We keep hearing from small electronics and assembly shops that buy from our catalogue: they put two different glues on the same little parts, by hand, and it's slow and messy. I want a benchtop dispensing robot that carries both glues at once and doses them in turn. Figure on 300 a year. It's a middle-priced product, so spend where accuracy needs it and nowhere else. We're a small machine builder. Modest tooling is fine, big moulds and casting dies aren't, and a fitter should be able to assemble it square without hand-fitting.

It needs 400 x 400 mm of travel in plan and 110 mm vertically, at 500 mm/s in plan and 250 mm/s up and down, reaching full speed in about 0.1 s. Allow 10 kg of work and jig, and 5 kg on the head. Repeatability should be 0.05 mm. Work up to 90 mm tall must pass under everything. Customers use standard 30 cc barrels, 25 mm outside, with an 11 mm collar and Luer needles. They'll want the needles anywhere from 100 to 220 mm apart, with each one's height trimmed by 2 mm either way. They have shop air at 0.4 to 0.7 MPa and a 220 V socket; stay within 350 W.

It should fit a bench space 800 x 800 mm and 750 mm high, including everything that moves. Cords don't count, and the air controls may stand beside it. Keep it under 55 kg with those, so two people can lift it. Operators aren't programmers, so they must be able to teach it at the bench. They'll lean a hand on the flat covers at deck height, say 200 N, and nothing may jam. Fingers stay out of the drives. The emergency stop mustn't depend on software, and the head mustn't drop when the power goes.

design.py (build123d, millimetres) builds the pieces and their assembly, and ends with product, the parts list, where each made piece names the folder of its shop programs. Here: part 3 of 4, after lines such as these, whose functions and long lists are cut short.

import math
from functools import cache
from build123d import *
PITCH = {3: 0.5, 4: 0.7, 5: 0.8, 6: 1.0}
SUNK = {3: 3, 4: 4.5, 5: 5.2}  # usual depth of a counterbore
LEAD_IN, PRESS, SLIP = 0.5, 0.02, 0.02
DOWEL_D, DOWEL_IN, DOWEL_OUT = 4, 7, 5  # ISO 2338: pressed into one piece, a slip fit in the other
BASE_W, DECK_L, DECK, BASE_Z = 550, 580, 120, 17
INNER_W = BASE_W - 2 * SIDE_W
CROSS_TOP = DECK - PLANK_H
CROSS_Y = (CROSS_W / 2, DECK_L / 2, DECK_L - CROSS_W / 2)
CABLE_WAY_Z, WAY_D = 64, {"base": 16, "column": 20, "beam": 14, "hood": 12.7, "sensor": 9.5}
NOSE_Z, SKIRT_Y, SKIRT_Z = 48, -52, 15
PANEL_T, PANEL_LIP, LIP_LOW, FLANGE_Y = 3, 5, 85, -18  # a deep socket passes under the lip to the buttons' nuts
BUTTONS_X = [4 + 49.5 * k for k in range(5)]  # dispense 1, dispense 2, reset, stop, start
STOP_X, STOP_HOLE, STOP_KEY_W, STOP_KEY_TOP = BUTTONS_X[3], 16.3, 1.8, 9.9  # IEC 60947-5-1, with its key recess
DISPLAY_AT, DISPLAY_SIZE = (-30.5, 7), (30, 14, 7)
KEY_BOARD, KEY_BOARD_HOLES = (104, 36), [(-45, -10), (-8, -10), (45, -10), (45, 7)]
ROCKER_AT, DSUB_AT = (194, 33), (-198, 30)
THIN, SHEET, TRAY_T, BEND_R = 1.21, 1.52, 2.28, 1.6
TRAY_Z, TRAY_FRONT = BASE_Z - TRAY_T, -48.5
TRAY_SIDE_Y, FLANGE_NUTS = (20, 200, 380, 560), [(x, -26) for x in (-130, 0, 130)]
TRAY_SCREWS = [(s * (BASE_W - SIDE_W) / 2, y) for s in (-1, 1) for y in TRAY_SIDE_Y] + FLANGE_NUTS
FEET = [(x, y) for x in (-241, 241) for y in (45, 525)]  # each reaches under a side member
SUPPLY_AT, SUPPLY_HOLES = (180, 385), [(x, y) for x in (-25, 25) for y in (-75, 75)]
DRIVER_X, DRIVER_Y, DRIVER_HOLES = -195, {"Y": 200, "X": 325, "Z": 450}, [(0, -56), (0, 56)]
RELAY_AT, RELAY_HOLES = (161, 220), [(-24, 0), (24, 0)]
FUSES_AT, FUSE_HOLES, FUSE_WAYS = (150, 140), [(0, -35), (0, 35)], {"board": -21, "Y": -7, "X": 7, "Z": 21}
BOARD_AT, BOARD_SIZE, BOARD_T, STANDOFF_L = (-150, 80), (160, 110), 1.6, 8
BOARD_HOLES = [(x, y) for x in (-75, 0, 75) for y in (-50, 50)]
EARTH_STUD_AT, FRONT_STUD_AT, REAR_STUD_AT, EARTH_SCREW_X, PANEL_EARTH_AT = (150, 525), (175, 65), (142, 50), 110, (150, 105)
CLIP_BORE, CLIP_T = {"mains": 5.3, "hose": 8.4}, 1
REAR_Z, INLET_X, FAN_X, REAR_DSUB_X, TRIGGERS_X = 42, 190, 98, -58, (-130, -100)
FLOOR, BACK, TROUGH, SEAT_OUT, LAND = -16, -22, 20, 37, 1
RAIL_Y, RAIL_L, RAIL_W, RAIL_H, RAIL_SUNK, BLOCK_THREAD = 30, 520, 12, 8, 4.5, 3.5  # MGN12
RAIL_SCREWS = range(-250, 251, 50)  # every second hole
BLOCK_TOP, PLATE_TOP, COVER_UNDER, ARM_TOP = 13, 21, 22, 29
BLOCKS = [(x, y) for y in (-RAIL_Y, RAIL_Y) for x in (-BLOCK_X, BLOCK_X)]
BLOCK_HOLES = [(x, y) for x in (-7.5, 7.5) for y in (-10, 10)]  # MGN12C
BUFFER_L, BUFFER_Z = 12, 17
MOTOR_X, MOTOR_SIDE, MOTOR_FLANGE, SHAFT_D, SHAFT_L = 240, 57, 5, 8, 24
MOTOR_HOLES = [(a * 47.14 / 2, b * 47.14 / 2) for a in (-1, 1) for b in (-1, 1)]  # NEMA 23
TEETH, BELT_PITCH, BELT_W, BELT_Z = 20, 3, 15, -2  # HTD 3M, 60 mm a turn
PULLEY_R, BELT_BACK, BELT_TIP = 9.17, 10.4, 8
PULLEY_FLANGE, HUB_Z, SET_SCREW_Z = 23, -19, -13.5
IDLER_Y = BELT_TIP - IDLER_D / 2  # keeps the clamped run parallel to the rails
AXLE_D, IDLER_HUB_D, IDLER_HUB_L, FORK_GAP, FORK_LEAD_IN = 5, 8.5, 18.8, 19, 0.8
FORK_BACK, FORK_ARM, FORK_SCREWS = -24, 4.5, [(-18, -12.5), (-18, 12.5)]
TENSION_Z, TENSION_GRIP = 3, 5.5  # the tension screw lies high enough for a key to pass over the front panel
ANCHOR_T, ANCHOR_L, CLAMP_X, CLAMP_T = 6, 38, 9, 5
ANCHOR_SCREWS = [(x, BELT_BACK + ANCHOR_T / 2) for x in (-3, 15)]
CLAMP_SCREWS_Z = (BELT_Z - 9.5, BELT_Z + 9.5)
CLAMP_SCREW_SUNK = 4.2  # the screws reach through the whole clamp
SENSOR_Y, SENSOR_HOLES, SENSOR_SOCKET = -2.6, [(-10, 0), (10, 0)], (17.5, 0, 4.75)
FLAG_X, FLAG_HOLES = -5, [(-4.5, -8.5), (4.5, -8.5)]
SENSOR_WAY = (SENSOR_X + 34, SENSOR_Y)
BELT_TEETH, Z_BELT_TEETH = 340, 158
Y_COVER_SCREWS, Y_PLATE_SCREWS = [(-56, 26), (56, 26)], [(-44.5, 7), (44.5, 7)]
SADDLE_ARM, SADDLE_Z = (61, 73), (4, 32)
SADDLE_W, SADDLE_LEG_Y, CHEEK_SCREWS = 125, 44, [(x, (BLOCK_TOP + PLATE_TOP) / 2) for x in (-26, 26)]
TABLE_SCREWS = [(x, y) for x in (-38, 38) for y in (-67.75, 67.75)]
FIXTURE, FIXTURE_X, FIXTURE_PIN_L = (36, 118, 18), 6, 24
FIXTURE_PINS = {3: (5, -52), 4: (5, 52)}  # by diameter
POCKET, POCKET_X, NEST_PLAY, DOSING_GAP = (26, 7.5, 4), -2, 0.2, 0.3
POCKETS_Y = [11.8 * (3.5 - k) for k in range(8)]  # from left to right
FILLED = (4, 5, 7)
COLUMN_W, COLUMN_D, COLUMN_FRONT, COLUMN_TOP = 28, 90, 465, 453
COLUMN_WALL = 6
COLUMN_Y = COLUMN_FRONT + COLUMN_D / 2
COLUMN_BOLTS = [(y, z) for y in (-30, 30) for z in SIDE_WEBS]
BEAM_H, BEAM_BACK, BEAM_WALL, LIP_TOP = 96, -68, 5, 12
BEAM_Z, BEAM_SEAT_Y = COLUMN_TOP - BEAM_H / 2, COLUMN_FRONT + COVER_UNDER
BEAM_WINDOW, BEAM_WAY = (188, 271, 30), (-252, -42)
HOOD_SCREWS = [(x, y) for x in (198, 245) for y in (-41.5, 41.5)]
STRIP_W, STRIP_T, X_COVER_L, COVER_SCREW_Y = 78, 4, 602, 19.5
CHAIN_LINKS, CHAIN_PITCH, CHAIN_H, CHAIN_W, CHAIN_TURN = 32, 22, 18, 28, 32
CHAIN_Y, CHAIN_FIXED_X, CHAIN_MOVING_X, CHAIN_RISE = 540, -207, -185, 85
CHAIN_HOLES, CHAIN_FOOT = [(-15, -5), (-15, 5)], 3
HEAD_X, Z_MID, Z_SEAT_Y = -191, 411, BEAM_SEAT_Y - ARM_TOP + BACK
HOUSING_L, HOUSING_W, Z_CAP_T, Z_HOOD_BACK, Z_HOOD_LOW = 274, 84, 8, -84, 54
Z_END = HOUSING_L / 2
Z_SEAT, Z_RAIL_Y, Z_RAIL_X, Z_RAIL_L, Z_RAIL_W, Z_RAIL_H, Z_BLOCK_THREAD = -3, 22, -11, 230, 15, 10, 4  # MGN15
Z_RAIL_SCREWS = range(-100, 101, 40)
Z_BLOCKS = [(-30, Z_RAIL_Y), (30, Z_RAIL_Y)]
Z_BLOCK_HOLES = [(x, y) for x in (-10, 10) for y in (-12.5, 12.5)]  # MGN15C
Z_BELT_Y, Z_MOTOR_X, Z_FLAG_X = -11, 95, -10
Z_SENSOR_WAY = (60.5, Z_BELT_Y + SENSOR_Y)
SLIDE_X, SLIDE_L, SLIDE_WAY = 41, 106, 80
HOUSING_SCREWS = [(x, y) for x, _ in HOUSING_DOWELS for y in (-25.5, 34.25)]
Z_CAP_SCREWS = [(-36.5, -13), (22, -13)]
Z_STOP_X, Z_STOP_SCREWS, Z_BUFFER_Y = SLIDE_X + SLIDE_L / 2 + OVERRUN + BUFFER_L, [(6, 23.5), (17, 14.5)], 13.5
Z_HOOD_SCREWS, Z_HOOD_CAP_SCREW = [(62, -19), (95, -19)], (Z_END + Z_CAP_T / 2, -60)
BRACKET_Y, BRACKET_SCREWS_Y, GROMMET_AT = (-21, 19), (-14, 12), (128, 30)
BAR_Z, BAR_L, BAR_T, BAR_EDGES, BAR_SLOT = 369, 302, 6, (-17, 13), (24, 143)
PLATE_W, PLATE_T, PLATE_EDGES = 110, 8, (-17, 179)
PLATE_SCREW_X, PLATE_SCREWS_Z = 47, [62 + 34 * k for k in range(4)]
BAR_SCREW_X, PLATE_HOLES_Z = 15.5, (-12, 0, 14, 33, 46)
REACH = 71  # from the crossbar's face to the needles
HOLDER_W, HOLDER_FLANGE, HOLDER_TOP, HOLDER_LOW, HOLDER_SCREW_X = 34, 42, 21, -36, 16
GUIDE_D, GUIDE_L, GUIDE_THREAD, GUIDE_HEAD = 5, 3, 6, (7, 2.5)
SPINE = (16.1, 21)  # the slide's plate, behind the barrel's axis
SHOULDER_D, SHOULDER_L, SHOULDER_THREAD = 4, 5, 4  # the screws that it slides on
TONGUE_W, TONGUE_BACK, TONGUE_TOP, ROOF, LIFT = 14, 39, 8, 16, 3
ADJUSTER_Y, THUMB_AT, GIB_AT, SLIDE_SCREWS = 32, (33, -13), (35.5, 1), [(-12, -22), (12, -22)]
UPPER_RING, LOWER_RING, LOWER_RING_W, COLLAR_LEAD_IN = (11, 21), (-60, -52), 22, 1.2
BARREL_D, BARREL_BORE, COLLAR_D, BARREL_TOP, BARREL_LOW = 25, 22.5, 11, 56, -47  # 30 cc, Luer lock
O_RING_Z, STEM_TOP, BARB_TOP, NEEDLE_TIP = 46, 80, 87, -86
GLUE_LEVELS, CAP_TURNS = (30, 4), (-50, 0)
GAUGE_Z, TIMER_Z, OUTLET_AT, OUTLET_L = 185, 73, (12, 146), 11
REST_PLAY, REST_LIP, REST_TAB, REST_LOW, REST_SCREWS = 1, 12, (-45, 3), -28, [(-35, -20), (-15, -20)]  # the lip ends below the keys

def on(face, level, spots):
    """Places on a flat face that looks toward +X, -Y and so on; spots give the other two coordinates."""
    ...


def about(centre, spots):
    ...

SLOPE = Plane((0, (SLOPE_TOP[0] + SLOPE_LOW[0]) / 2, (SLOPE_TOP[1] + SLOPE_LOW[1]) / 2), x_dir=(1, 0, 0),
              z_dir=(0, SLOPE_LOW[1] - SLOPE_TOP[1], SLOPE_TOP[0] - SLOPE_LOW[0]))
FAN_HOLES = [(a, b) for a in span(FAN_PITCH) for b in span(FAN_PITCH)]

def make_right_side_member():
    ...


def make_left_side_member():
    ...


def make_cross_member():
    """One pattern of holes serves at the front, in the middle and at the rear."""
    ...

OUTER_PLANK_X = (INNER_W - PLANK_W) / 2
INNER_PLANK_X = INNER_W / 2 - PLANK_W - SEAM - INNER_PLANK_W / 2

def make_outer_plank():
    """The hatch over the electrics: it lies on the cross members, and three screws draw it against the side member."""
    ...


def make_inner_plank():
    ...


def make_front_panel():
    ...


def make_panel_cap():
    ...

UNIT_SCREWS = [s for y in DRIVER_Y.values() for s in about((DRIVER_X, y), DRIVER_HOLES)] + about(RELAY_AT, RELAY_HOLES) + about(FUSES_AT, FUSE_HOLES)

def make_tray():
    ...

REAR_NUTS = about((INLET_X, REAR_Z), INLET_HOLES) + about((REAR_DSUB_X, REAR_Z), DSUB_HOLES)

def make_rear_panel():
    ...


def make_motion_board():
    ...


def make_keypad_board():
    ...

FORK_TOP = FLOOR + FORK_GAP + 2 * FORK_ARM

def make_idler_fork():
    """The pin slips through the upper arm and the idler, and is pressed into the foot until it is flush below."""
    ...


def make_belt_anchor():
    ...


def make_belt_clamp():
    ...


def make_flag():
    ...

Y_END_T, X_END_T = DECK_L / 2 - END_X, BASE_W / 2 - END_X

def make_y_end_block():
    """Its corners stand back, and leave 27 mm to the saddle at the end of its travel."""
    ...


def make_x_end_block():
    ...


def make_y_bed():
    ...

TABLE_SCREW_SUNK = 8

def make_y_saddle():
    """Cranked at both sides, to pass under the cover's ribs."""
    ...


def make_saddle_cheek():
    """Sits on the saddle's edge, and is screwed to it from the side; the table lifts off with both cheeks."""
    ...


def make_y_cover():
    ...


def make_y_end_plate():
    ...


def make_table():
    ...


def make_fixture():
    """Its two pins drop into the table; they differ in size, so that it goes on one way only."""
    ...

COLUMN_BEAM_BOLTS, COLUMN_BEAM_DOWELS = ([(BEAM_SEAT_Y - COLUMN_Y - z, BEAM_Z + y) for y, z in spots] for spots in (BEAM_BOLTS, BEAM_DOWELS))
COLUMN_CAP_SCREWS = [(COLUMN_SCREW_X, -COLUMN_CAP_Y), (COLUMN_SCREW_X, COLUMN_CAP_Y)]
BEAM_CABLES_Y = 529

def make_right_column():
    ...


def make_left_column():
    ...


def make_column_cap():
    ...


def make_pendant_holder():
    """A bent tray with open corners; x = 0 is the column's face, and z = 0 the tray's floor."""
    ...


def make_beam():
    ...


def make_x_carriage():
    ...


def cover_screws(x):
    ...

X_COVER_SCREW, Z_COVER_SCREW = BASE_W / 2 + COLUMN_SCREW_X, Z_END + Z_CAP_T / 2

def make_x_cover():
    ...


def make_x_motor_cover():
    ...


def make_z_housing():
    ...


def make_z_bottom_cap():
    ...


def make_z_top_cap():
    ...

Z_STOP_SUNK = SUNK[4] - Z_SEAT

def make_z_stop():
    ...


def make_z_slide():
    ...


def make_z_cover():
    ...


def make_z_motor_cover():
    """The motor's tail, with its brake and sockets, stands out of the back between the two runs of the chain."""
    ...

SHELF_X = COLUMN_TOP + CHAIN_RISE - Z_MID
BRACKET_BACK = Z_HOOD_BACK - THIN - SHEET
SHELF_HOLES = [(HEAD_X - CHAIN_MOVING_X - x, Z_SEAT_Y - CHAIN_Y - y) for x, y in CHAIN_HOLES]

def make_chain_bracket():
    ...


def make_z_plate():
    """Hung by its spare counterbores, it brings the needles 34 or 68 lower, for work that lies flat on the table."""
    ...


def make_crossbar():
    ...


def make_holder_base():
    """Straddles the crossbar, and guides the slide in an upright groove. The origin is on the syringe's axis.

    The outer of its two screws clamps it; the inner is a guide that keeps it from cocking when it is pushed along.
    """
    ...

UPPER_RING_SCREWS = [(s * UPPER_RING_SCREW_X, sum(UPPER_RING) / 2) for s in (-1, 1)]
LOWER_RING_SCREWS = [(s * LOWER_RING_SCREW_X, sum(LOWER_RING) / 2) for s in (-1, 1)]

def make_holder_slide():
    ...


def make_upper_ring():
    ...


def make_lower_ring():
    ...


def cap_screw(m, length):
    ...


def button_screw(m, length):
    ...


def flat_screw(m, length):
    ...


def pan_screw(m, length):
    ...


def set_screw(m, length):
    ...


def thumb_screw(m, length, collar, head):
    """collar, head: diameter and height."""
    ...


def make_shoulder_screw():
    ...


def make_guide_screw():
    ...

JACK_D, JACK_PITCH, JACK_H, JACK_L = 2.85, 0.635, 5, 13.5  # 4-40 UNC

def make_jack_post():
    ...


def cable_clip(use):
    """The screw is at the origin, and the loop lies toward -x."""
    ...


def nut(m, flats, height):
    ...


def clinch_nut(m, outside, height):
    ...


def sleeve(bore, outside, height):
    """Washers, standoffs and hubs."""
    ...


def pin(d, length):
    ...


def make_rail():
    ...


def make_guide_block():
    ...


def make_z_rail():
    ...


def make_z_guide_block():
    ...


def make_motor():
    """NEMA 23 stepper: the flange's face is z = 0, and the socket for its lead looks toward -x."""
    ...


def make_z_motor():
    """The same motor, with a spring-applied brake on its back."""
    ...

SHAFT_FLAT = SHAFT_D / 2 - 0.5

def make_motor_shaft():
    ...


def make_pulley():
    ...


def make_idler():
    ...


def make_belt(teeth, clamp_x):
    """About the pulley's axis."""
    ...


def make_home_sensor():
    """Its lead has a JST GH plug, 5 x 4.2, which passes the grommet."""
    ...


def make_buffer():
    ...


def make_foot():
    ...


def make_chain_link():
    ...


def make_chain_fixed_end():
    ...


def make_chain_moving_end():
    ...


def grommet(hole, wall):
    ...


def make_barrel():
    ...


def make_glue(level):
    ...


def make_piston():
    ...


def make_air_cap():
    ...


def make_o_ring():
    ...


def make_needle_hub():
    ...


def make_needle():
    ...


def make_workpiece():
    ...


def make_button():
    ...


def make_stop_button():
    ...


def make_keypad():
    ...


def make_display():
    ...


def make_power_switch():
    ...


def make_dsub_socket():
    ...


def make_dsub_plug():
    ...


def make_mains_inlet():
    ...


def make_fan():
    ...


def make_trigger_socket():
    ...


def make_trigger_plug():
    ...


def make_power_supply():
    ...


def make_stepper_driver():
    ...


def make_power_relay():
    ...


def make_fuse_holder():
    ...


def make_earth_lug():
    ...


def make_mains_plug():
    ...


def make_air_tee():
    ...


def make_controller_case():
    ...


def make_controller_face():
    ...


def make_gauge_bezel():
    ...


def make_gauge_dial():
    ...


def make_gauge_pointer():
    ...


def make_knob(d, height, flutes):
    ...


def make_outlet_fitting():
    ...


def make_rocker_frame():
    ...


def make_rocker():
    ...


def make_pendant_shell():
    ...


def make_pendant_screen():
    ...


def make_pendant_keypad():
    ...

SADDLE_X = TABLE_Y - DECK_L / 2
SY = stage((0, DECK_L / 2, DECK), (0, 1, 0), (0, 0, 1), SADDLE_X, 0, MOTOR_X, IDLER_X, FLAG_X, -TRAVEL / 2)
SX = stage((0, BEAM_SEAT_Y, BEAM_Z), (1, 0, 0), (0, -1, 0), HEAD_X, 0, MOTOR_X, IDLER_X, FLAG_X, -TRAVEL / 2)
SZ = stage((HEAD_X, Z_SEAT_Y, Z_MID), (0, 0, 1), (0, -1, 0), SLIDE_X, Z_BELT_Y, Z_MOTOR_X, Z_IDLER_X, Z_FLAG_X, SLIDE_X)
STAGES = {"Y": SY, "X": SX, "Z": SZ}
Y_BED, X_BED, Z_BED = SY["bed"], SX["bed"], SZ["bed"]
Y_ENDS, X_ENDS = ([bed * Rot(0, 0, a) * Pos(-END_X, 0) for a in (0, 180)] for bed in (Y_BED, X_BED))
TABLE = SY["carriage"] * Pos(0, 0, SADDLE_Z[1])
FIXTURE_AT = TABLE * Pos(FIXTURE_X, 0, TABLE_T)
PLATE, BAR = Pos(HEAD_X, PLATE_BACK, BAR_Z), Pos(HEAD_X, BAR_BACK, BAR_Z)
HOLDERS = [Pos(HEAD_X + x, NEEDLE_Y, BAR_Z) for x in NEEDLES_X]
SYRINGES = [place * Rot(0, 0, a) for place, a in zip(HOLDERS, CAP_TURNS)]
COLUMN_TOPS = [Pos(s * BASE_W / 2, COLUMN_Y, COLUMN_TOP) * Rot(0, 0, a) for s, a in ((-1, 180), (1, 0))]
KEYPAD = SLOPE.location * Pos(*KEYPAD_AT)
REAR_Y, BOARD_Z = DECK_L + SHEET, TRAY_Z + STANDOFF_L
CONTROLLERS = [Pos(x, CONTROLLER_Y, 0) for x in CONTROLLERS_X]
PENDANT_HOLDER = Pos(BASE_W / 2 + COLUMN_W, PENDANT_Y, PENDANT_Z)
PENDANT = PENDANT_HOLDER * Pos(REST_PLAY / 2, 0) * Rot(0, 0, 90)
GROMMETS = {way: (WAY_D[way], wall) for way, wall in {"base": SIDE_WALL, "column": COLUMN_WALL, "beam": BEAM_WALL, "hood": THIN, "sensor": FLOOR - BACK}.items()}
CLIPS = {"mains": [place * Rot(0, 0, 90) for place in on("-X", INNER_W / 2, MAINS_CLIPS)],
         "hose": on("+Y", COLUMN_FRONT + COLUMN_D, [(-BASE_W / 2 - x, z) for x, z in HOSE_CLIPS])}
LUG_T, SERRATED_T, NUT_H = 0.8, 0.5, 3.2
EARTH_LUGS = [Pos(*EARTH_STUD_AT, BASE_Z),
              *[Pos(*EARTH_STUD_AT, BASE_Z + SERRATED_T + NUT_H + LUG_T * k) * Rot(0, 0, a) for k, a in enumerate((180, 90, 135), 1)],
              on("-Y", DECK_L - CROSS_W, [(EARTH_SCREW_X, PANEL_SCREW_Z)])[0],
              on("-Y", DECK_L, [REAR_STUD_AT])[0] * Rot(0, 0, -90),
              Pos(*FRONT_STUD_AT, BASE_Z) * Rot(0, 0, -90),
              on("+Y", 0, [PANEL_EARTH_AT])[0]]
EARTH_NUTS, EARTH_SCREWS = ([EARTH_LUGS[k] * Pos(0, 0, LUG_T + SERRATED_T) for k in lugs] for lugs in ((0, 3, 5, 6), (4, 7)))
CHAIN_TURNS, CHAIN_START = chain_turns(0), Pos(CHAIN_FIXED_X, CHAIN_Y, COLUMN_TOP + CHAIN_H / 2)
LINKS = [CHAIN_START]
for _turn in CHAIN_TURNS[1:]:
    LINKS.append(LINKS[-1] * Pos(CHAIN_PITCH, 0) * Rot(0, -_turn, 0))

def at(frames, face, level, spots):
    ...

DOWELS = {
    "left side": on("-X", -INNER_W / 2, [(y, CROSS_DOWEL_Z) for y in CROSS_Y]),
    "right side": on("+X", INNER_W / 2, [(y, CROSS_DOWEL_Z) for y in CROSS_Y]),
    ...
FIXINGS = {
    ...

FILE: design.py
    "fan": ("Tapping screw 3.9x9.5", on("+Y", REAR_Y, about((FAN_X, REAR_Z), FAN_HOLES))),
    "tray": ("Button screw M4x10", on("-Z", TRAY_Z, TRAY_SCREWS)),
    "supply": ("Button screw M4x6", on("-Z", TRAY_Z, about(SUPPLY_AT, SUPPLY_HOLES))),
    "units": ("Button screw M4x10", on("+Z", BASE_Z + 4, UNIT_SCREWS)),
    "motion board": ("Button screw M3x6", on("+Z", BOARD_Z + BOARD_T, about(BOARD_AT, BOARD_HOLES))),
    "frame earth": ("Button screw M4x8", EARTH_SCREWS[:1]),
    "panel earth": ("Button screw M4x8", EARTH_SCREWS[1:]),
    "mains clips": ("Button screw M4x8", at(CLIPS["mains"], "+Z", 2 * CLIP_T, [(0, 0)])),
    "hose clips": ("Button screw M4x8", at(CLIPS["hose"], "+Z", 2 * CLIP_T, [(0, 0)])),
    "pendant holder": ("Button screw M4x8", at(PENDANT_HOLDER, "+X", SHEET, REST_SCREWS)),
    "left cheek": ("Cap screw M4x12", at(SY["carriage"], "+Y", SADDLE_ARM[1] - SUNK[4], CHEEK_SCREWS)),
    "right cheek": ("Cap screw M4x12", at(SY["carriage"], "-Y", SUNK[4] - SADDLE_ARM[1], CHEEK_SCREWS)),
    "table": ("Cap screw M4x25", at(SY["carriage"], "-Z", SADDLE_Z[0] + TABLE_SCREW_SUNK, TABLE_SCREWS)),
    "left column": ("Cap screw M6x20", on("-X", -BASE_W / 2 - COLUMN_WALL, about((COLUMN_Y, 0), COLUMN_BOLTS))),
    "right column": ("Cap screw M6x20", on("+X", BASE_W / 2 + COLUMN_WALL, about((COLUMN_Y, 0), COLUMN_BOLTS))),
    "beam, left": ("Cap screw M6x20", on("-X", -BASE_W / 2 - COLUMN_WALL, about((COLUMN_Y, 0), COLUMN_BEAM_BOLTS))),
    "beam, right": ("Cap screw M6x20", on("+X", BASE_W / 2 + COLUMN_WALL, about((COLUMN_Y, 0), COLUMN_BEAM_BOLTS))),
    "X cover": ("Button screw M4x10", at(X_BED, "+Z", COVER_UNDER + STRIP_T, cover_screws(X_COVER_SCREW))),
    "X motor cover": ("Button screw M3x6", at(X_BED, "-Z", BEAM_BACK - THIN, HOOD_SCREWS)),
    "column caps": ("Button screw M3x8", at(COLUMN_TOPS, "+Z", SHEET, COLUMN_CAP_SCREWS)),
    "Z housing": ("Cap screw M5x16", at(Z_BED, "+Z", FLOOR, HOUSING_SCREWS)),
    "Z rails": ("Cap screw M3x10", at(Z_BED, "+Z", Z_SEAT + Z_RAIL_H - RAIL_SUNK, [(Z_RAIL_X + x, Z_RAIL_Y) for x in Z_RAIL_SCREWS if x < 0])),
    "Z rails, rest": ("Cap screw M3x10", at(Z_BED, "+Z", Z_SEAT + Z_RAIL_H - RAIL_SUNK, [(Z_RAIL_X + x, Z_RAIL_Y) for x in Z_RAIL_SCREWS if x > 0])),
    "Z blocks": ("Cap screw M3x8", at(SZ["carriage"], "+Z", PLATE_TOP - SUNK[3], [s for b in Z_BLOCKS for s in about(b, Z_BLOCK_HOLES)])),
    "Z tension": ("Cap screw M4x14", at(Z_BED, "-X", SUNK[4] - Z_END - Z_CAP_T, [(Z_BELT_Y + IDLER_Y, TENSION_Z)])),
    "Z bottom cap": ("Cap screw M4x12", at(Z_BED, "-X", SUNK[4] - Z_END - Z_CAP_T, Z_CAP_SCREWS)),
    "Z top cap": ("Cap screw M4x12", at(Z_BED, "+X", Z_END + Z_CAP_T - SUNK[4], Z_CAP_SCREWS)),
    "Z stop": ("Cap screw M4x25", at(Z_BED, "+Z", PLATE_TOP - Z_STOP_SUNK, about((Z_STOP_X, 0), Z_STOP_SCREWS))),
    "Z cover": ("Button screw M4x10", at(Z_BED, "+Z", COVER_UNDER + STRIP_T, cover_screws(Z_COVER_SCREW))),
    "Z motor cover, left": ("Button screw M3x6", at(Z_BED, "+Y", HOUSING_W / 2 + THIN, Z_HOOD_SCREWS + [Z_HOOD_CAP_SCREW])),
    "Z motor cover, right": ("Button screw M3x6", at(Z_BED, "-Y", -HOUSING_W / 2 - THIN, Z_HOOD_SCREWS + [Z_HOOD_CAP_SCREW])),
    "chain bracket": ("Button screw M3x8", at(Z_BED, "-Z", BRACKET_BACK, [(Z_COVER_SCREW, y) for y in BRACKET_SCREWS_Y])),
    "chain, fixed end": ("Button screw M3x8", on("+Z", COLUMN_TOP + CHAIN_FOOT, about((CHAIN_FIXED_X, CHAIN_Y), CHAIN_HOLES))),
    "chain, moving end": ("Button screw M3x6", at(Z_BED, "+X", SHELF_X + CHAIN_FOOT, SHELF_HOLES)),
    "Z plate": ("Cap screw M5x12", at(PLATE, "-Y", SUNK[5] - PLATE_T, [(s * PLATE_SCREW_X, z) for s in (-1, 1) for z in PLATE_SCREWS_Z[:2]])),
    "crossbar": ("Cap screw M5x14", at(BAR, "-Y", -BAR_T - 1.2, [(-BAR_SCREW_X, 0), (BAR_SCREW_X, 0)])),
}
for _side, _end in zip(("front", "rear"), Y_ENDS):
    FIXINGS[f"Y {_side} plate"] = ("Button screw M4x10", at(_end, "-X", -Y_END_T - SHEET, Y_PLATE_SCREWS))
    FIXINGS[f"Y cover, {_side}"] = ("Button screw M3x8", at(_end, "-X", -Y_END_T - SHEET, Y_COVER_SCREWS))
for _axis, _ends in (("Y", Y_ENDS), ("X", X_ENDS)):
    _bed = STAGES[_axis]["bed"]
    FIXINGS[f"{_axis} rails"] = ("Cap screw M3x8", at(_bed, "+Z", RAIL_H - RAIL_SUNK, [(x, y) for x in RAIL_SCREWS for y in (-RAIL_Y, RAIL_Y) if x >= 0]))
    FIXINGS[f"{_axis} rails, rest"] = ("Cap screw M3x8", at(_bed, "+Z", RAIL_H - RAIL_SUNK, [(x, y) for x in RAIL_SCREWS for y in (-RAIL_Y, RAIL_Y) if x < 0]))
    FIXINGS[f"{_axis} blocks"] = ("Cap screw M3x8", at(STAGES[_axis]["carriage"], "+Z", PLATE_TOP - SUNK[3], [s for b in BLOCKS for s in about(b, BLOCK_HOLES)]))
    FIXINGS[f"{_axis} end blocks"] = ("Cap screw M4x25", at(_ends, "+Z", PLATE_TOP - SUNK[4], [(-(Y_END_T if _axis == "Y" else X_END_T) / 2, y) for y in (-RAIL_Y, RAIL_Y)]))
    FIXINGS[f"{_axis} tension"] = ("Cap screw M4x16", at(_ends[0], "-X", -TENSION_GRIP, [(IDLER_Y, TENSION_Z)]))
for _axis, _s in STAGES.items():
    FIXINGS[f"{_axis} motor"] = ("Cap screw M4x12", at(_s["motor"], "-Z", BACK - MOTOR_FLANGE, MOTOR_HOLES))
    FIXINGS[f"{_axis} pulley 1"] = ("Set screw M4x6", at(_s["pulley"], "+X", SHAFT_FLAT + 6, [(0, SET_SCREW_Z)]))
    FIXINGS[f"{_axis} pulley 2"] = ("Set screw M4x6", at(_s["pulley"], "+Y", SHAFT_FLAT + 6, [(0, SET_SCREW_Z)]))
    FIXINGS[f"{_axis} fork"] = ("Cap screw M4x10", at(_s["idler"], "+Z", FLOOR + FORK_ARM, FORK_SCREWS))
    FIXINGS[f"{_axis} sensor"] = ("Cap screw M3x8", at(_s["sensor"], "+Z", 2.5, SENSOR_HOLES))
    FIXINGS[f"{_axis} flag"] = ("Button screw M3x6", at(_s["flag"], "-Z", BLOCK_TOP - THIN, FLAG_HOLES))
    FIXINGS[f"{_axis} clamps"] = ("Cap screw M3x8", at(_s["anchor"], "+Y", BELT_BACK + ANCHOR_T - CLAMP_SCREW_SUNK, [(x, z) for x in (-CLAMP_X, CLAMP_X) for z in CLAMP_SCREWS_Z]))
    FIXINGS[f"{_axis} anchor"] = ("Cap screw M3x10", at(_s["anchor"], "+Z", PLATE_TOP - SUNK[3], ANCHOR_SCREWS))
SIDES, HOLDER_WASHER = {"left": -1, "right": 1}, (4.3, 12, 1.6)
for (_side, _sign), _holder in zip(SIDES.items(), HOLDERS):
    FIXINGS[f"{_side} holder"] = ("Cap screw M4x16", at(_holder, "+Y", REACH + BAR_T + HOLDER_WASHER[2], [(_sign * HOLDER_SCREW_X, 0)]))
    FIXINGS[f"{_side} guide"] = ("Guide screw", at(_holder, "+Y", REACH, [(-_sign * HOLDER_SCREW_X, 0)]))
    FIXINGS[f"{_side} rings"] = ("Countersunk screw M3x10", at(_holder, "+Y", SPINE[1] - 0.09, UPPER_RING_SCREWS + LOWER_RING_SCREWS))
    FIXINGS[f"{_side} slide"] = ("Shoulder screw", at(_holder, "-Y", SPINE[1], SLIDE_SCREWS))
    FIXINGS[f"{_side} adjuster"] = ("Height screw", at(_holder, "+Z", HOLDER_TOP, [(0, ADJUSTER_Y)]))
    FIXINGS[f"{_side} lock"] = ("Thumb screw", at(_holder, "+X" if _sign > 0 else "-X", _sign * (TONGUE_W / 2 + 12), [THUMB_AT]))
    FIXINGS[f"{_side} gib"] = ("Cap screw M3x12", at(_holder, "+X", TONGUE_W / 2 + 12, [GIB_AT]))
    FIXINGS[f"{_side} barrel"] = ("Pan screw M4x12", at(_holder, "-Y", -BARREL_D / 2 - 12, [(0, sum(UPPER_RING) / 2)]))
    FIXINGS[f"{_side} collar"] = ("Pan screw M4x16", at(_holder, "-Y", -COLLAR_D / 2 - 16, [(0, sum(LOWER_RING) / 2)]))

def screws(piece, shape):
    return [place * shape for name, places in FIXINGS.values() if name == piece for place in places]


def copies(places, shape):
    return [place * shape for place in places]


def staged(frame, shape, offsets=(Location(),)):
    return [s[frame] * offset * shape for s in STAGES.values() for offset in offsets]


def on_controllers(spot, shape):
    return copies(at(CONTROLLERS, "-Y", 0, [spot]), shape)


if __name__ == "__main__":
    behind = Pos(0, 0, BACK)
    z_motor = SZ["motor"] * behind * Rot(0, 0, -90)
    planks = lambda x: [Pos(s * x, DECK_L / 2, CROSS_TOP) * Rot(0, 0, a) for s, a in ((-1, 180), (1, 0))]
    on_slope = lambda xs, z=0: [SLOPE.location * Pos(x, 0, z) for x in xs]
    triggers = on("+Y", REAR_Y, [(x, REAR_Z) for x in TRIGGERS_X])
    rear_port = on("+Y", REAR_Y, [(REAR_DSUB_X, REAR_Z)])
    mains_plugs = [Pos(-520, 520, 0), Pos(-440, 600, 0)]
    air_tee = Pos(-345, 600, 0)
    assembly = Compound(children=[
        Pos(-INNER_W / 2, 0, 0) * make_left_side_member(),  # Left side member-1
        Pos(INNER_W / 2, 0, 0) * make_right_side_member(),  # Right side member-1
        *copies([Pos(0, y, CROSS_TOP) for y in CROSS_Y], make_cross_member()),  # Cross member
        *copies([place * Pos(0, 0, -DOWEL_IN) for places in DOWELS.values() for place in places], pin(DOWEL_D, DOWEL_IN + DOWEL_OUT)),  # Dowel
        *copies(planks(OUTER_PLANK_X), make_outer_plank()),  # Outer plank
        *copies(planks(INNER_PLANK_X), make_inner_plank()),  # Inner plank
        Location() * make_front_panel(),  # Front panel-1
        *copies([Pos(-BASE_W / 2 - SHEET, 0, 0), Pos(BASE_W / 2, 0, 0)], make_panel_cap()),  # Panel cap
        *copies(on_slope(BUTTONS_X[:3]), make_button()),  # Metal button
        on_slope([STOP_X])[0] * make_stop_button(),  # Stop button-1
        on_slope(BUTTONS_X[4:])[0] * make_button(),  # Start button-1
        *copies(on_slope([x for x in BUTTONS_X if x != STOP_X], -PANEL_T - 3), nut(19, 22, 3)),  # Panel nut M19
        on_slope([STOP_X], -PANEL_T - 3)[0] * nut(16, 19, 3),  # Panel nut M16-1
        KEYPAD * make_keypad(),  # Keypad-1
        KEYPAD * Pos(0, 0, -STANDOFF_L - BOARD_T) * make_keypad_board(),  # Keypad board-1
        KEYPAD * Pos(*DISPLAY_AT, -STANDOFF_L) * make_display(),  # Display-1
        on("-Y", SKIRT_Y, [ROCKER_AT])[0] * make_power_switch(),  # Power switch-1
        *copies(on("-Y", SKIRT_Y, [DSUB_AT]) + rear_port, make_dsub_socket()),  # Serial socket
        Pos(0, DECK_L, 0) * make_rear_panel(),  # Rear panel-1
        on("+Y", REAR_Y, [(INLET_X, REAR_Z)])[0] * make_mains_inlet(),  # Mains inlet-1
        on("-Y", DECK_L, [(FAN_X, REAR_Z)])[0] * make_fan(),  # Fan-1
        *copies([place * Rot(0, 0, 30) for place in on("-Y", DECK_L, REAR_NUTS)], nut(3, 5.5, 2.4)),  # Nut M3
        *copies(triggers, make_trigger_socket()),  # Trigger socket
        *copies([t * Pos(0, 0, -SHEET - 2.5) for t in triggers], nut(12, 15, 2.5)),  # Panel nut M12
        *copies(triggers, make_trigger_plug()),  # Trigger plug
        rear_port[0] * make_dsub_plug(),  # Pendant plug-1
        Pos(0, 0, TRAY_Z) * make_tray(),  # Tray-1
        *copies(on("-Z", TRAY_Z, UNIT_SCREWS) + on("+Z", BASE_Z + PANEL_T, FLANGE_NUTS), clinch_nut(4, 7.9, 2)),  # Clinch nut M4
        *copies(on("-Z", TRAY_Z, FEET), make_foot()),  # Foot
        *copies(on("+Z", BASE_Z, FEET), nut(8, 13, 6.8)),  # Nut M8
        Pos(*SUPPLY_AT, BASE_Z) * make_power_supply(),  # Power supply-1
        *copies([Pos(DRIVER_X, y, BASE_Z) for y in DRIVER_Y.values()], make_stepper_driver()),  # Stepper driver
        Pos(*RELAY_AT, BASE_Z) * make_power_relay(),  # Power relay-1
        Pos(*FUSES_AT, BASE_Z) * make_fuse_holder(),  # Fuse holder-1
        *copies(on("+Z", TRAY_Z, about(BOARD_AT, BOARD_HOLES)) + at(KEYPAD, "-Z", 0, KEY_BOARD_HOLES), sleeve(3, 4.2, STANDOFF_L)),  # Standoff
        Pos(*BOARD_AT, BOARD_Z) * make_motion_board(),  # Motion board-1
        *copies(on("+Z", TRAY_Z, [EARTH_STUD_AT, FRONT_STUD_AT]) + on("-Y", REAR_Y, [REAR_STUD_AT]), pin(4, 15)),  # Earth stud
        *copies(EARTH_LUGS, make_earth_lug()),  # Earth lug
        *copies([place * Pos(0, 0, -SERRATED_T) for place in EARTH_NUTS + EARTH_SCREWS], sleeve(4.3, 8, SERRATED_T)),  # Serrated washer
        *copies(EARTH_NUTS, nut(4, 7, NUT_H)),  # Nut M4
        *copies(CLIPS["mains"], cable_clip("mains")),  # Cable clip
        *copies(CLIPS["hose"], cable_clip("hose")),  # Hose clip

        Y_BED * make_y_bed(),  # Y bed-1
        *copies(Y_ENDS, make_y_end_block()),  # Y end block
        *copies([end * Pos(-Y_END_T, 0) for end in Y_ENDS], make_y_end_plate()),  # Y end plate
        Y_BED * make_y_cover(),  # Y cover-1
        SY["carriage"] * make_y_saddle(),  # Y saddle-1
        *copies([SY["carriage"] * Rot(0, 0, a) for a in (0, 180)], make_saddle_cheek()),  # Saddle cheek
        TABLE * make_table(),  # Table-1
        FIXTURE_AT * Pos(*FIXTURE_PINS[3], FIXTURE[2] - FIXTURE_PIN_L) * pin(3, FIXTURE_PIN_L),  # Fixture pin-1
        FIXTURE_AT * Pos(*FIXTURE_PINS[4], FIXTURE[2] - FIXTURE_PIN_L) * pin(4, FIXTURE_PIN_L),  # Thick fixture pin-1
        FIXTURE_AT * make_fixture(),  # Fixture-1
        *copies(at(FIXTURE_AT, "+Z", FIXTURE[2] - POCKET[2], [(POCKET_X, POCKETS_Y[k]) for k in FILLED]), make_workpiece()),  # Workpiece

        Pos(-BASE_W / 2, COLUMN_Y, 0) * make_left_column(),  # Left column-1
        Pos(BASE_W / 2, COLUMN_Y, 0) * make_right_column(),  # Right column-1
        *copies(COLUMN_TOPS, make_column_cap()),  # Column cap
        X_BED * make_beam(),  # Beam-1
        *copies(X_ENDS, make_x_end_block()),  # X end block
        X_BED * Pos(0, 0, COVER_UNDER) * make_x_cover(),  # X cover-1
        X_BED * Pos(0, 0, BEAM_BACK) * make_x_motor_cover(),  # X motor cover-1
        SX["carriage"] * make_x_carriage(),  # X carriage-1
        CHAIN_START * make_chain_fixed_end(),  # Chain fixed end-1
        *copies(LINKS, make_chain_link()),  # Chain link
        CHAIN_START * Pos(CHAIN_MOVING_X - CHAIN_FIXED_X, 0, CHAIN_RISE) * make_chain_moving_end(),  # Chain moving end-1

        Z_BED * make_z_housing(),  # Z housing-1
        Z_BED * Pos(-Z_END, 0) * make_z_bottom_cap(),  # Z bottom cap-1
        Z_BED * Pos(Z_END, 0) * make_z_top_cap(),  # Z top cap-1
        Z_BED * Pos(Z_STOP_X, 0) * make_z_stop(),  # Z stop-1
        Z_BED * Pos(0, 0, COVER_UNDER) * make_z_cover(),  # Z cover-1
        Z_BED * make_z_motor_cover(),  # Z motor cover-1
        Z_BED * make_chain_bracket(),  # Chain bracket-1
        *copies(at(Z_BED, "-X", SHELF_X - SHEET, SHELF_HOLES), clinch_nut(3, 6.3, 1.5)),  # Clinch nut M3
        SZ["carriage"] * make_z_slide(),  # Z slide-1

        *copies([bed * Pos(0, y) for bed in (Y_BED, X_BED) for y in (-RAIL_Y, RAIL_Y)], make_rail()),  # Rail
        *copies([s["carriage"] * Pos(*b) for s in (SY, SX) for b in BLOCKS], make_guide_block()),  # Guide block
        Z_BED * Pos(Z_RAIL_X, Z_RAIL_Y, Z_SEAT) * make_z_rail(),  # Z rail-1
        *copies([SZ["carriage"] * Pos(*b, Z_SEAT) for b in Z_BLOCKS], make_z_guide_block()),  # Z guide block
        *copies([s["motor"] * behind for s in (SY, SX)], make_motor()),  # Motor
        *copies([s["pulley"] * behind for s in (SY, SX)], make_motor_shaft()),  # Motor shaft
        z_motor * make_z_motor(),  # Z motor-1
        SZ["pulley"] * behind * make_motor_shaft(),  # Z motor shaft-1
        *staged("pulley", make_pulley()),  # Pulley
        SY["motor"] * make_belt(BELT_TEETH, SADDLE_X - MOTOR_X),  # Y belt-1
        SX["motor"] * make_belt(BELT_TEETH, HEAD_X - MOTOR_X),  # X belt-1
        SZ["motor"] * make_belt(Z_BELT_TEETH, SLIDE_X - Z_MOTOR_X),  # Z belt-1
        *staged("idler", make_idler_fork()),  # Idler fork
        *staged("idler", make_idler()),  # Idler
        *staged("idler", sleeve(AXLE_D + SLIP, IDLER_HUB_D, IDLER_HUB_L), [Pos(0, 0, BELT_Z - IDLER_HUB_L / 2)]),  # Idler hub
        *staged("idler", pin(AXLE_D, FORK_TOP - FLOOR), [Pos(0, 0, FLOOR)]),  # Idler pin
        *staged("anchor", make_belt_anchor()),  # Belt anchor
        *staged("anchor", make_belt_clamp(), [Pos(-CLAMP_X, 0), Pos(CLAMP_X, 0)]),  # Belt clamp
        *staged("sensor", make_home_sensor()),  # Home sensor
        *staged("flag", make_flag()),  # Flag
        *copies(at([Y_BED, X_BED], "+Z", FLOOR, [SENSOR_WAY]) + at(Z_BED, "+Z", FLOOR, [Z_SENSOR_WAY]), grommet(*GROMMETS["sensor"])),  # Sensor grommet
        Z_BED * Pos(*GROMMET_AT, Z_HOOD_BACK) * grommet(*GROMMETS["hood"]),  # Hood grommet-1
        at(X_BED, "+Y", BEAM_H / 2, [BEAM_WAY])[0] * grommet(*GROMMETS["beam"]),  # Beam grommet-1
        on("+X", -BASE_W / 2, [(BEAM_CABLES_Y, BEAM_Z)])[0] * grommet(*GROMMETS["column"]),  # Column grommet-1
        *[on(face, -w / 2, [(COLUMN_Y, CABLE_WAY_Z)])[0] * grommet(*GROMMETS["base"]) for face, w in (("+X", INNER_W), ("-X", BASE_W))],  # Base grommet
        *copies(at(Y_ENDS + X_ENDS, "+X", 0, [(0, BUFFER_Z)]) + at(Z_BED, "+X", -Z_END, [(Z_BUFFER_Y - 3, BUFFER_Z)]) + at(Z_BED, "-X", Z_STOP_X, [(Z_BUFFER_Y, BUFFER_Z)]), make_buffer()),  # Buffer

        PLATE * make_z_plate(),  # Z plate-1
        BAR * make_crossbar(),  # Crossbar-1
        *copies(at(BAR, "-Y", -BAR_T, [(-BAR_SCREW_X, 0), (BAR_SCREW_X, 0)]), sleeve(5.3, 15, 1.2)),  # Large washer M5
        *copies([FIXINGS[f"{side} holder"][1][0] * Pos(0, 0, -HOLDER_WASHER[2]) for side in SIDES], sleeve(*HOLDER_WASHER)),  # Washer M4
        *copies(HOLDERS, make_holder_base()),  # Holder base
        *copies(at(HOLDERS, "-Z", ROOF - 0.1, [(0, ADJUSTER_Y)]), nut(3, 5.5, 4)),  # Lock nut M3
        *copies(HOLDERS, make_holder_slide()),  # Holder slide
        *copies(HOLDERS, make_upper_ring()),  # Upper ring
        *copies(HOLDERS, make_lower_ring()),  # Lower ring
        *copies(SYRINGES, make_barrel()),  # Barrel
        SYRINGES[0] * make_glue(GLUE_LEVELS[0]),  # Blue glue-1
        SYRINGES[1] * make_glue(GLUE_LEVELS[1]),  # Orange glue-1
        *copies([place * Pos(0, 0, z) for place, z in zip(SYRINGES, GLUE_LEVELS)], make_piston()),  # Piston
        *copies(SYRINGES, make_air_cap()),  # Air cap
        *copies([place * Pos(0, 0, O_RING_Z) for place in SYRINGES], make_o_ring()),  # Cap seal
        *copies(SYRINGES, make_needle_hub()),  # Needle hub
        *copies(SYRINGES, make_needle()),  # Needle

        *copies(CONTROLLERS, make_controller_case()),  # Controller case
        *copies(CONTROLLERS, make_controller_face()),  # Controller face
        *on_controllers((0, GAUGE_Z), make_gauge_bezel()),  # Gauge bezel
        *on_controllers((0, GAUGE_Z), make_gauge_dial()),  # Gauge dial
        *copies([place * Rot(0, 0, -12) for place in at(CONTROLLERS, "-Y", 0, [(0, GAUGE_Z)])], make_gauge_pointer()),  # Gauge pointer
        *on_controllers((-10, OUTLET_AT[1]), make_knob(13, 12, 10)),  # Vacuum knob
        *on_controllers(OUTLET_AT, make_outlet_fitting()),  # Outlet fitting
        *copies(at(CONTROLLERS, "-Y", -OUTLET_L, [OUTLET_AT]), sleeve(4, 10, 2)),  # Release collar
        *on_controllers((3, 115), make_knob(29, 24, 18)),  # Regulator knob
        *on_controllers((0, TIMER_Z), make_knob(16, 14, 12)),  # Timer knob
        *copies(at(CONTROLLERS, "-Y", 0, [(0, 46), (0, 24)]), make_rocker_frame()),  # Rocker frame
        *on_controllers((0, 46), make_rocker()),  # Mode rocker
        *on_controllers((0, 24), make_rocker()),  # Mains rocker
        *copies(mains_plugs, make_mains_plug()),  # Mains plug
        air_tee * make_air_tee(),  # Air tee-1
        PENDANT_HOLDER * make_pendant_holder(),  # Pendant holder-1
        PENDANT * make_pendant_shell(),  # Pendant shell-1
        PENDANT * make_pendant_screen(),  # Pendant screen-1
        PENDANT * make_pendant_keypad(),  # Pendant keypad-1

        *screws("Cap screw M3x8", cap_screw(3, 8)),  # Cap screw M3x8
        *screws("Cap screw M3x10", cap_screw(3, 10)),  # Cap screw M3x10
        *screws("Cap screw M3x12", cap_screw(3, 12)),  # Cap screw M3x12
        *screws("Cap screw M4x10", cap_screw(4, 10)),  # Cap screw M4x10
        *screws("Cap screw M4x12", cap_screw(4, 12)),  # Cap screw M4x12
        *screws("Cap screw M4x14", cap_screw(4, 14)),  # Cap screw M4x14
        *screws("Cap screw M4x16", cap_screw(4, 16)),  # Cap screw M4x16
        *screws("Cap screw M4x25", cap_screw(4, 25)),  # Cap screw M4x25
        *screws("Cap screw M5x12", cap_screw(5, 12)),  # Cap screw M5x12
        *screws("Cap screw M5x14", cap_screw(5, 14)),  # Cap screw M5x14
        *screws("Cap screw M5x16", cap_screw(5, 16)),  # Cap screw M5x16
        *screws("Cap screw M5x40", cap_screw(5, 40)),  # Cap screw M5x40
        *screws("Cap screw M6x16", cap_screw(6, 16)),  # Cap screw M6x16
        *screws("Cap screw M6x20", cap_screw(6, 20)),  # Cap screw M6x20
        *screws("Button screw M3x6", button_screw(3, 6)),  # Button screw M3x6
        *screws("Button screw M3x8", button_screw(3, 8)),  # Button screw M3x8
        *screws("Button screw M4x6", button_screw(4, 6)),  # Button screw M4x6
        *screws("Button screw M4x8", button_screw(4, 8)),  # Button screw M4x8
        *screws("Button screw M4x10", button_screw(4, 10)),  # Button screw M4x10
        *screws("Button screw M4x35", button_screw(4, 35)),  # Button screw M4x35
        *screws("Countersunk screw M3x10", flat_screw(3, 10)),  # Countersunk screw M3x10
        *screws("Pan screw M4x12", pan_screw(4, 12)),  # Pan screw M4x12
        *screws("Pan screw M4x16", pan_screw(4, 16)),  # Pan screw M4x16
        *screws("Tapping screw 3.9x9.5", pan_screw(3.9, 9.5)),  # Tapping screw 3.9x9.5
        *screws("Set screw M4x6", set_screw(4, 6)),  # Set screw M4x6
        *screws("Shoulder screw", make_shoulder_screw()),  # Shoulder screw
        *screws("Guide screw", make_guide_screw()),  # Guide screw
        *screws("Jack post", make_jack_post()),  # Jack post
        *screws("Jack screw", thumb_screw(JACK_D, JACK_L, (4.5, 6), (6, 8))),  # Jack screw
        *screws("Thumb screw", thumb_screw(4, 12, (7, 4.5), (12, 5))),  # Thumb screw
        *screws("Height screw", thumb_screw(3, 20, (5, 7), (7, 8))),  # Height screw
    ])

    # ---- Pieces
    def made(material, finish, *names):
        return {name: {"folder": name.lower().replace(" ", "_"), "material": material, "finish": finish} for name in names}

    def bought(name, material, finish, grams, *threads, **more):
        return {"bought": name, "material": material, "finish": finish, "grams": grams, **({"threads": list(threads)} if threads else {}), **more}

    def thread(male, d, pitch, z0, z1, spot=(0, 0)):
        return {"male": male, "d": d, "pitch": pitch, "from": [*spot, z0], "to": [*spot, z1]}

    CLEAR_ANODISED, BLUE_ANODISED = "anodised aluminium", "#1283b8 anodised aluminium"
    STANDARDS = {"Cap": "ISO4762", "Button": "ISO7380", "Countersunk": "ISO10642", "Pan": "ISO7045", "Set": "ISO4026", "Tapping": "TAPPING"}
    GUIDE, Z_GUIDE = "linear guide MGN12, rail 520 with two MGN12C blocks", "linear guide MGN15, rail 230 with two MGN15C blocks"
    STEPPER = "stepper motor NEMA 23 x 76, 1.8 deg, 2.8 A, 1.9 N m"
    Z_STEPPER = f"{STEPPER}, with power-off brake 1.5 N m, 24 V 4 W"
    IDLER = "flanged belt idler 20 x 16, with two 625 ball bearings on a hub, bore 5"
    DISPENSER, TEACH = "time-pressure dispensing controller 220 V 10 W, 0.7 MPa, with fuse and solenoid valve", "teach pendant with 5 inch screen, 24 V 3 W"
    pieces = {
        **made("aluminium 6063-T6", CLEAR_ANODISED, "Left side member", "Right side member", "Outer plank", "Inner plank", "Front panel", "Y bed", "Y cover",
               "Left column", "Right column", "Beam", "X cover", "Z housing", "Z cover"),
        **made("aluminium 6061-T6", CLEAR_ANODISED, "Cross member", "Y end block", "Y saddle", "Saddle cheek", "X end block", "X carriage", "Z bottom cap", "Z top cap", "Z stop",
               "Z slide", "Z plate", "Idler fork", "Belt anchor", "Belt clamp"),
        **made("aluminium 6061-T6", BLUE_ANODISED, "Crossbar", "Holder base", "Holder slide", "Upper ring", "Lower ring"),
        **made("aluminium 5052-H32", CLEAR_ANODISED, "X motor cover", "Z motor cover", "Panel cap"),
        **made("stainless steel 304", "stainless steel", "Y end plate", "Column cap"),
        **made("steel DC01", "light grey paint", "Tray", "Rear panel"),
        **made("steel DC01", "zinc steel", "Flag", "Chain bracket", "Pendant holder"),
        **made("mild steel S235", "nickel", "Table"),
        **made("phenolic laminate", "#7fb878 plastic", "Fixture"),
        **made("FR4", "green plastic", "Motion board", "Keypad board"),
        "Rail": bought(GUIDE, "steel", "steel", 338),
        "Guide block": bought(GUIDE, "steel", "steel", 34, *[thread(False, 3, 0.5, 13, 13 - BLOCK_THREAD, s) for s in BLOCK_HOLES]),
        "Z rail": bought(Z_GUIDE, "steel", "steel", 244),
        "Z guide block": bought(Z_GUIDE, "steel", "steel", 59, *[thread(False, 3, 0.5, 16, 16 - Z_BLOCK_THREAD, s) for s in Z_BLOCK_HOLES]),
        "Motor": bought(STEPPER, "steel", "black paint", 1065),
        "Motor shaft": bought(STEPPER, "steel", "steel", 35),
        "Z motor": bought(Z_STEPPER, "steel", "black paint", 1465),
        "Z motor shaft": bought(Z_STEPPER, "steel", "steel", 35),
        "Pulley": bought("flanged timing pulley HTD 3M, 20 teeth, for a 15 mm belt, bore 8", "aluminium", CLEAR_ANODISED, 18,
                         *[{**thread(False, 4, PITCH[4], 0, 0), "from": [x * PULLEY_FLANGE / 2, y * PULLEY_FLANGE / 2, SET_SCREW_Z], "to": [x * SHAFT_D / 2, y * SHAFT_D / 2, SET_SCREW_Z]}
                           for x, y in ((1, 0), (0, 1))]),
        "Idler": bought(IDLER, "aluminium", CLEAR_ANODISED, 16),
        "Idler hub": bought(IDLER, "steel", "steel", 5),
        **{f"{axis} belt": bought(f"toothed belt HTD 3M x 15, polyurethane with steel cords, cut to {teeth * BELT_PITCH} for {axis}", "rubber", "white plastic", round(teeth * 0.14))
           for axis, teeth in (("Y", BELT_TEETH), ("X", BELT_TEETH), ("Z", Z_BELT_TEETH))},
        "Idler pin": {"bought": "ISO2338 5x28"},
        "Fixture pin": {"bought": "ISO2338 3x24"},
        "Thick fixture pin": {"bought": "ISO2338 4x24"},
        "Dowel": {"bought": "ISO2338 4x12"},
        "Home sensor": bought("slotted optical sensor, 4 mm gap, 24 V 15 mA, NPN, with JST GH socket", "PBT", "black plastic", 4),
        "Buffer": bought(f"polyurethane buffer 8 x {BUFFER_L}, 95 Shore A, with M3 stud", "TPU", "black rubber", 1, thread(True, 3, 0.5, 0, -6)),
        **{f"Chain {name}": bought("cable drag chain 12 x 20, R40, 32 links with end brackets", "PA6", "black plastic", grams)
           for name, grams in (("link", 4.5), ("fixed end", 3), ("moving end", 3))},
        **{f"{way.capitalize()} grommet": bought(f"rubber grommet, {hole} hole, {wall} wall", "rubber", "black rubber", round(hole * (wall + 6) / 230, 1)) for way, (hole, wall) in GROMMETS.items()},
        "Foot": bought("rubber foot 44 x 15 with M8 stud", "rubber", "black rubber", 45, thread(True, 8, 1.25, 0, -12)),
        "Metal button": bought("stainless push button 19 mm, 24 V 2 A", "stainless steel", "stainless steel", 22, thread(True, 19, 1, 0, -20)),
        "Start button": bought("black push button 19 mm, 24 V 2 A", "PA6", "black plastic", 12, thread(True, 19, 1, 0, -20)),
        "Stop button": bought("emergency stop switch 16 mm, keyed, twist release, normally closed, 24 V 5 A", "PA6", "#d81e28 plastic", 20, thread(True, 16, 1, 0, -14)),
        "Panel nut M19": bought("panel nut M19x1", "brass", "nickel", 3, thread(False, 19, 1, 0, 3)),
        "Panel nut M16": bought("panel nut M16x1", "brass", "nickel", 3, thread(False, 16, 1, 0, 3)),
        "Panel nut M12": bought("panel nut M12x1", "brass", "nickel", 2, thread(False, 12, 1, 0, 2.5)),
        "Keypad": bought("self-adhesive membrane keypad, 11 keys and a lamp, with tail", "PET", "#8795a3 plastic", 5),
        "Display": bought("three-digit LED display, 0.4 inch, common anode", "plastic", "#4a4c4a plastic", 4),
        "Power switch": bought("rocker switch KCD4, two poles, 250 V 16 A", "PA6", "#c8301e plastic", 14),
        "Serial socket": bought("D-sub socket, 9 ways", "steel", "zinc steel", 7),
        "Pendant plug": bought("moulded D-sub plug, 9 ways", "PVC", "black plastic", 18),
        "Mains inlet": bought("IEC C14 mains inlet with T4A fuse and filter, 250 V 6 A", "PA6", "black plastic", 55),
        "Fan": bought("fan 40 x 10, 24 V 1.5 W", "PBT", "black plastic", 14),
        "Trigger socket": bought("GX12 socket with plug, 2 ways", "zinc", "nickel", 7, thread(True, 12, 1, 0, -8)),
        "Trigger plug": bought("GX12 socket with plug, 2 ways", "zinc", "nickel", 10),
        "Power supply": bought("enclosed power supply, 220 V to 24 V 350 W", "aluminium", "aluminium", 760, *[thread(False, 4, 0.7, 0, 5, s) for s in SUPPLY_HOLES]),
        "Stepper driver": bought("microstepping driver DM542, 24 V 4.2 A", "aluminium", "black paint", 280),
        "Power relay": bought("flanged power relay, coil 24 V, contact 30 A", "PBT", "black plastic", 40),
        "Fuse holder": bought("blade fuse holder, 4 ways, 32 V, with fuses of 3 x 3 A and 2 A", "PBT", "black plastic", 55),
        "Standoff": {"bought": "STANDOFF M3x8"},
        "Earth stud": {"bought": "STUD M4x15"},
        "Earth lug": bought("crimped ring terminal M4", "copper", "tin", 1),
        "Serrated washer": bought("serrated lock washer DIN 6798, 4.3 x 8 x 0.5", "steel", "zinc steel", 0.1),
        **{f"{name} clip": bought(f"nylon P-clip {CLIP_BORE[use]}", "PA6", "black plastic", 1) for name, use in (("Cable", "mains"), ("Hose", "hose"))},
        "Jack post": bought("hexagon jack post 4-40 UNC with M3x6 stud", "brass", "nickel", 1, thread(True, 3, 0.5, 0, -6), thread(False, JACK_D, JACK_PITCH, JACK_H, 0.5)),
        "Jack screw": bought("knurled thumb screw 4-40 UNC", "brass", "nickel", 3, thread(True, JACK_D, JACK_PITCH, 0, -JACK_L)),
        "Shoulder screw": bought("socket shoulder screw 4 x 5, M3", "stainless steel", "stainless steel", 1.3, thread(True, 3, 0.5, 0, -SHOULDER_THREAD)),
        "Guide screw": bought("low-head shoulder screw 5 x 3, M4", "stainless steel", "stainless steel", 1.6, thread(True, 4, 0.7, 0, -GUIDE_THREAD)),
        "Clinch nut M3": {"bought": "CLINCH M3"},
        "Clinch nut M4": {"bought": "CLINCH M4"},
        "Nut M3": {"bought": "ISO4032 M3"},
        "Lock nut M3": {"bought": "ISO10511 M3"},
        "Nut M4": {"bought": "ISO4032 M4"},
        "Nut M8": {"bought": "ISO4032 M8"},
        "Washer M4": bought("heavy washer DIN 7349, 4.3 x 12 x 1.6", "stainless steel", "stainless steel", 1.2),
        "Large washer M5": bought("large washer ISO 7093, 5.3 x 15 x 1.2", "stainless steel", "stainless steel", 1.5),
        "Thumb screw": bought("knurled thumb screw M4x12", "stainless steel", "stainless steel", 7, thread(True, 4, 0.7, 0, -12)),
        "Height screw": bought("knurled thumb screw M3x20", "stainless steel", "stainless steel", 4, thread(True, 3, 0.5, 0, -20)),
        "Barrel": bought("dispensing syringe barrel 30 cc, Luer lock", "PP", "clear", 11),
        "Piston": bought("syringe piston 30 cc", "HDPE", "white plastic", 1.3),
        "Air cap": bought("syringe adapter 30 cc for 4 mm hose", "acetal", "#12925c plastic", 12),
        "Cap seal": {"bought": "ORING 19x2"},
        "Needle hub": bought("dispensing needle 20 G x 13, Luer", "PP", "#dc9a28 plastic", 0.3),
        "Needle": bought("dispensing needle 20 G x 13, Luer", "stainless steel", "stainless steel", 0.05),
        "Blue glue": bought("blue silicone adhesive, 30 ml", "silicone", "#1462b4 plastic", 33, prop=True),
        "Orange glue": bought("orange silicone adhesive, 20 ml", "silicone", "#fa6428 plastic", 22, prop=True),
        "Workpiece": bought("customer's part", "steel", "nickel", 4, prop=True),
        "Controller case": bought(DISPENSER, "steel", "#38383a paint", 1045),
        "Controller face": bought(DISPENSER, "aluminium", "#66625f paint", 45),
        "Gauge bezel": bought(DISPENSER, "steel", "chrome", 13),
        "Gauge dial": bought(DISPENSER, "aluminium", "white paint", 6),
        "Gauge pointer": bought(DISPENSER, "aluminium", "black paint", 0.1),
        "Outlet fitting": bought(DISPENSER, "brass", "brass", 10),
        **{name: bought(DISPENSER, "ABS", "black plastic", grams) for name, grams in (("Vacuum knob", 2), ("Regulator knob", 18), ("Timer knob", 3), ("Rocker frame", 3))},
        "Release collar": bought(DISPENSER, "acetal", "#1e3cb4 plastic", 0.2),
        "Mode rocker": bought(DISPENSER, "PC", "#0f6e50 plastic", 1),
        "Mains rocker": bought(DISPENSER, "PC", "#a01824 plastic", 1),
        "Mains plug": bought("earthed mains plug 250 V 10 A", "PVC", "black plastic", 30),
        "Air tee": bought("push-in Y connector for 6 mm air hose", "PBT", "black plastic", 9),
        "Pendant shell": bought(TEACH, "ABS", "#5c5f63 plastic", 380),
        "Pendant screen": bought(TEACH, "glass", "black plastic", 70),
        "Pendant keypad": bought(TEACH, "PET", "#939ba5 plastic", 15),

        **{name: {"bought": f"{STANDARDS[name.split()[0]]} {name.split()[-1]}", "finish": "nickel"} for name, _ in FIXINGS.values() if name.split()[0] in STANDARDS},
    }

    pieces["Holder slide"]["threads"] = [thread(False, 3, PITCH[3], TONGUE_TOP, TONGUE_TOP - 12, (0, ADJUSTER_Y))]

    def n(piece, *numbers):
        return [f"{piece}-{k}" for k in numbers or (1,)]

    def each(k, *names):
        return [f"{name}-{k}" for name in names]

    def pair(piece, k):
        return n(piece, 2 * k - 1, 2 * k)

    def fix(*uses):
        """The copies of the screws that hold these things."""
        count, names = {}, []
        for use, (piece, places) in FIXINGS.items():
            first = count.get(piece, 0)
            count[piece] = first + len(places)
            names += n(piece, *range(first + 1, count[piece] + 1)) if use in uses else []
        return names

    def dowels(use):
        uses = [name for name, places in DOWELS.items() for _ in places]
        return n("Dowel", *[k for k, name in enumerate(uses, 1) if name == use])

    # ---- Order of assembly
    UP, DOWN, FRONT, REAR, LEFT, RIGHT = (0, 0, 1), (0, 0, -1), (0, -1, 0), (0, 1, 0), (-1, 0, 0), (1, 0, 0)
    OUTWARD = tuple(SLOPE.z_dir)
    NUMBER = {"Y": 1, "X": 2, "Z": 3}
    MOTORS = {"Y": each(1, "Motor", "Motor shaft"), "X": each(2, "Motor", "Motor shaft"), "Z": each(1, "Z motor", "Z motor shaft")}
    GUIDES = {"Y": [n("Rail", k) + pair("Guide block", k) for k in (1, 2)], "X": [n("Rail", k) + pair("Guide block", k) for k in (3, 4)], "Z": [n("Z rail") + pair("Z guide block", 1)]}
    CARRIAGES = {"Y": "Y saddle-1", "X": "X carriage-1", "Z": "Z slide-1"}
    CARRIED = {"Y": [], "X": ["Z housing"], "Z": ["Z plate"]}
    CONTROLLER_PARTS = ("Controller case", "Controller face", "Gauge bezel", "Gauge dial", "Gauge pointer", "Vacuum knob", "Outlet fitting", "Regulator knob",
                        "Release collar", "Timer knob", "Mode rocker", "Mains rocker")
    controllers = [each(k, *CONTROLLER_PARTS) + pair("Rocker frame", k) for k in (1, 2)]
    clinched = n("Standoff", 1, 2, 3, 4, 5, 6) + n("Earth stud", 1, 2) + n("Clinch nut M4", *range(1, len(UNIT_SCREWS) + 1))
    flange_nuts = n("Clinch nut M4", *[len(UNIT_SCREWS) + k + 1 for k in range(len(FLANGE_NUTS))])
    cross_members, fixture_pins = n("Cross member", 1, 2, 3), each(1, "Fixture pin", "Thick fixture pin")
    GLUES = ("Blue glue", "Orange glue")
    links = n("Chain link", *range(1, CHAIN_LINKS + 1))
    pendant = each(1, "Pendant shell", "Pendant screen", "Pendant keypad")

    def times(way, factor):
        return [factor * v for v in way]

    def put(names, way=None, travel=60, **more):
        return {"put": [names] if isinstance(names, str) else names, **({"from": list(way), "travel": travel} if way else {}), **more}

    def screw(*uses, **more):
        """Steps that drive screws in along their own axis."""
        return [put(fix(use), [round(v, 4) for v in Plane(FIXINGS[use][1][0]).z_dir], more.get("travel", 45), **{k: v for k, v in more.items() if k != "travel"}) for use in uses]

    def dowel(*uses):
        """Steps that press dowels in, with a punch that sets their height."""
        return [put(dowels(use), [round(v, 4) for v in Plane(DOWELS[use][0]).z_dir], 20) for use in uses]

    def group(name, *steps):
        return {"group": name, "steps": list(steps)}

    def blocks_of(axis):
        return [name for guide in GUIDES[axis] for name in guide[1:]]

    def bench_steps(axis):
        """What is built aside for one stage."""
        s, k = STAGES[axis], NUMBER[axis]
        up, down, along, across = s["up"], times(s["up"], -1), s["along"], s["across"]
        return [
            group(f"{axis} motor", put(MOTORS[axis]), put(n("Pulley", k), up), *screw(f"{axis} pulley 1", f"{axis} pulley 2")),
            group(f"{axis} belt", put(n("Idler fork", k)), put(each(k, "Idler", "Idler hub"), along), put(n("Idler pin", k), up),
                  put(n(f"{axis} belt"), in_place="threaded"), put(n("Belt anchor", k), across), put(pair("Belt clamp", k), up), *screw(f"{axis} clamps")),
            group(f"{axis} carriage", put(CARRIAGES[axis]), *dowel(*CARRIED[axis]), put(n("Flag", k), down), *screw(f"{axis} flag")),
            *[group(f"{axis} end {end}", put(name), put(n("Buffer", 2 * k - 2 + end), times(along, sign)))
              for end, sign, name in zip((1, 2), (1, -1), each(1, "Z bottom cap", "Z stop") if axis == "Z" else pair(f"{axis} end block", 1))],
        ]
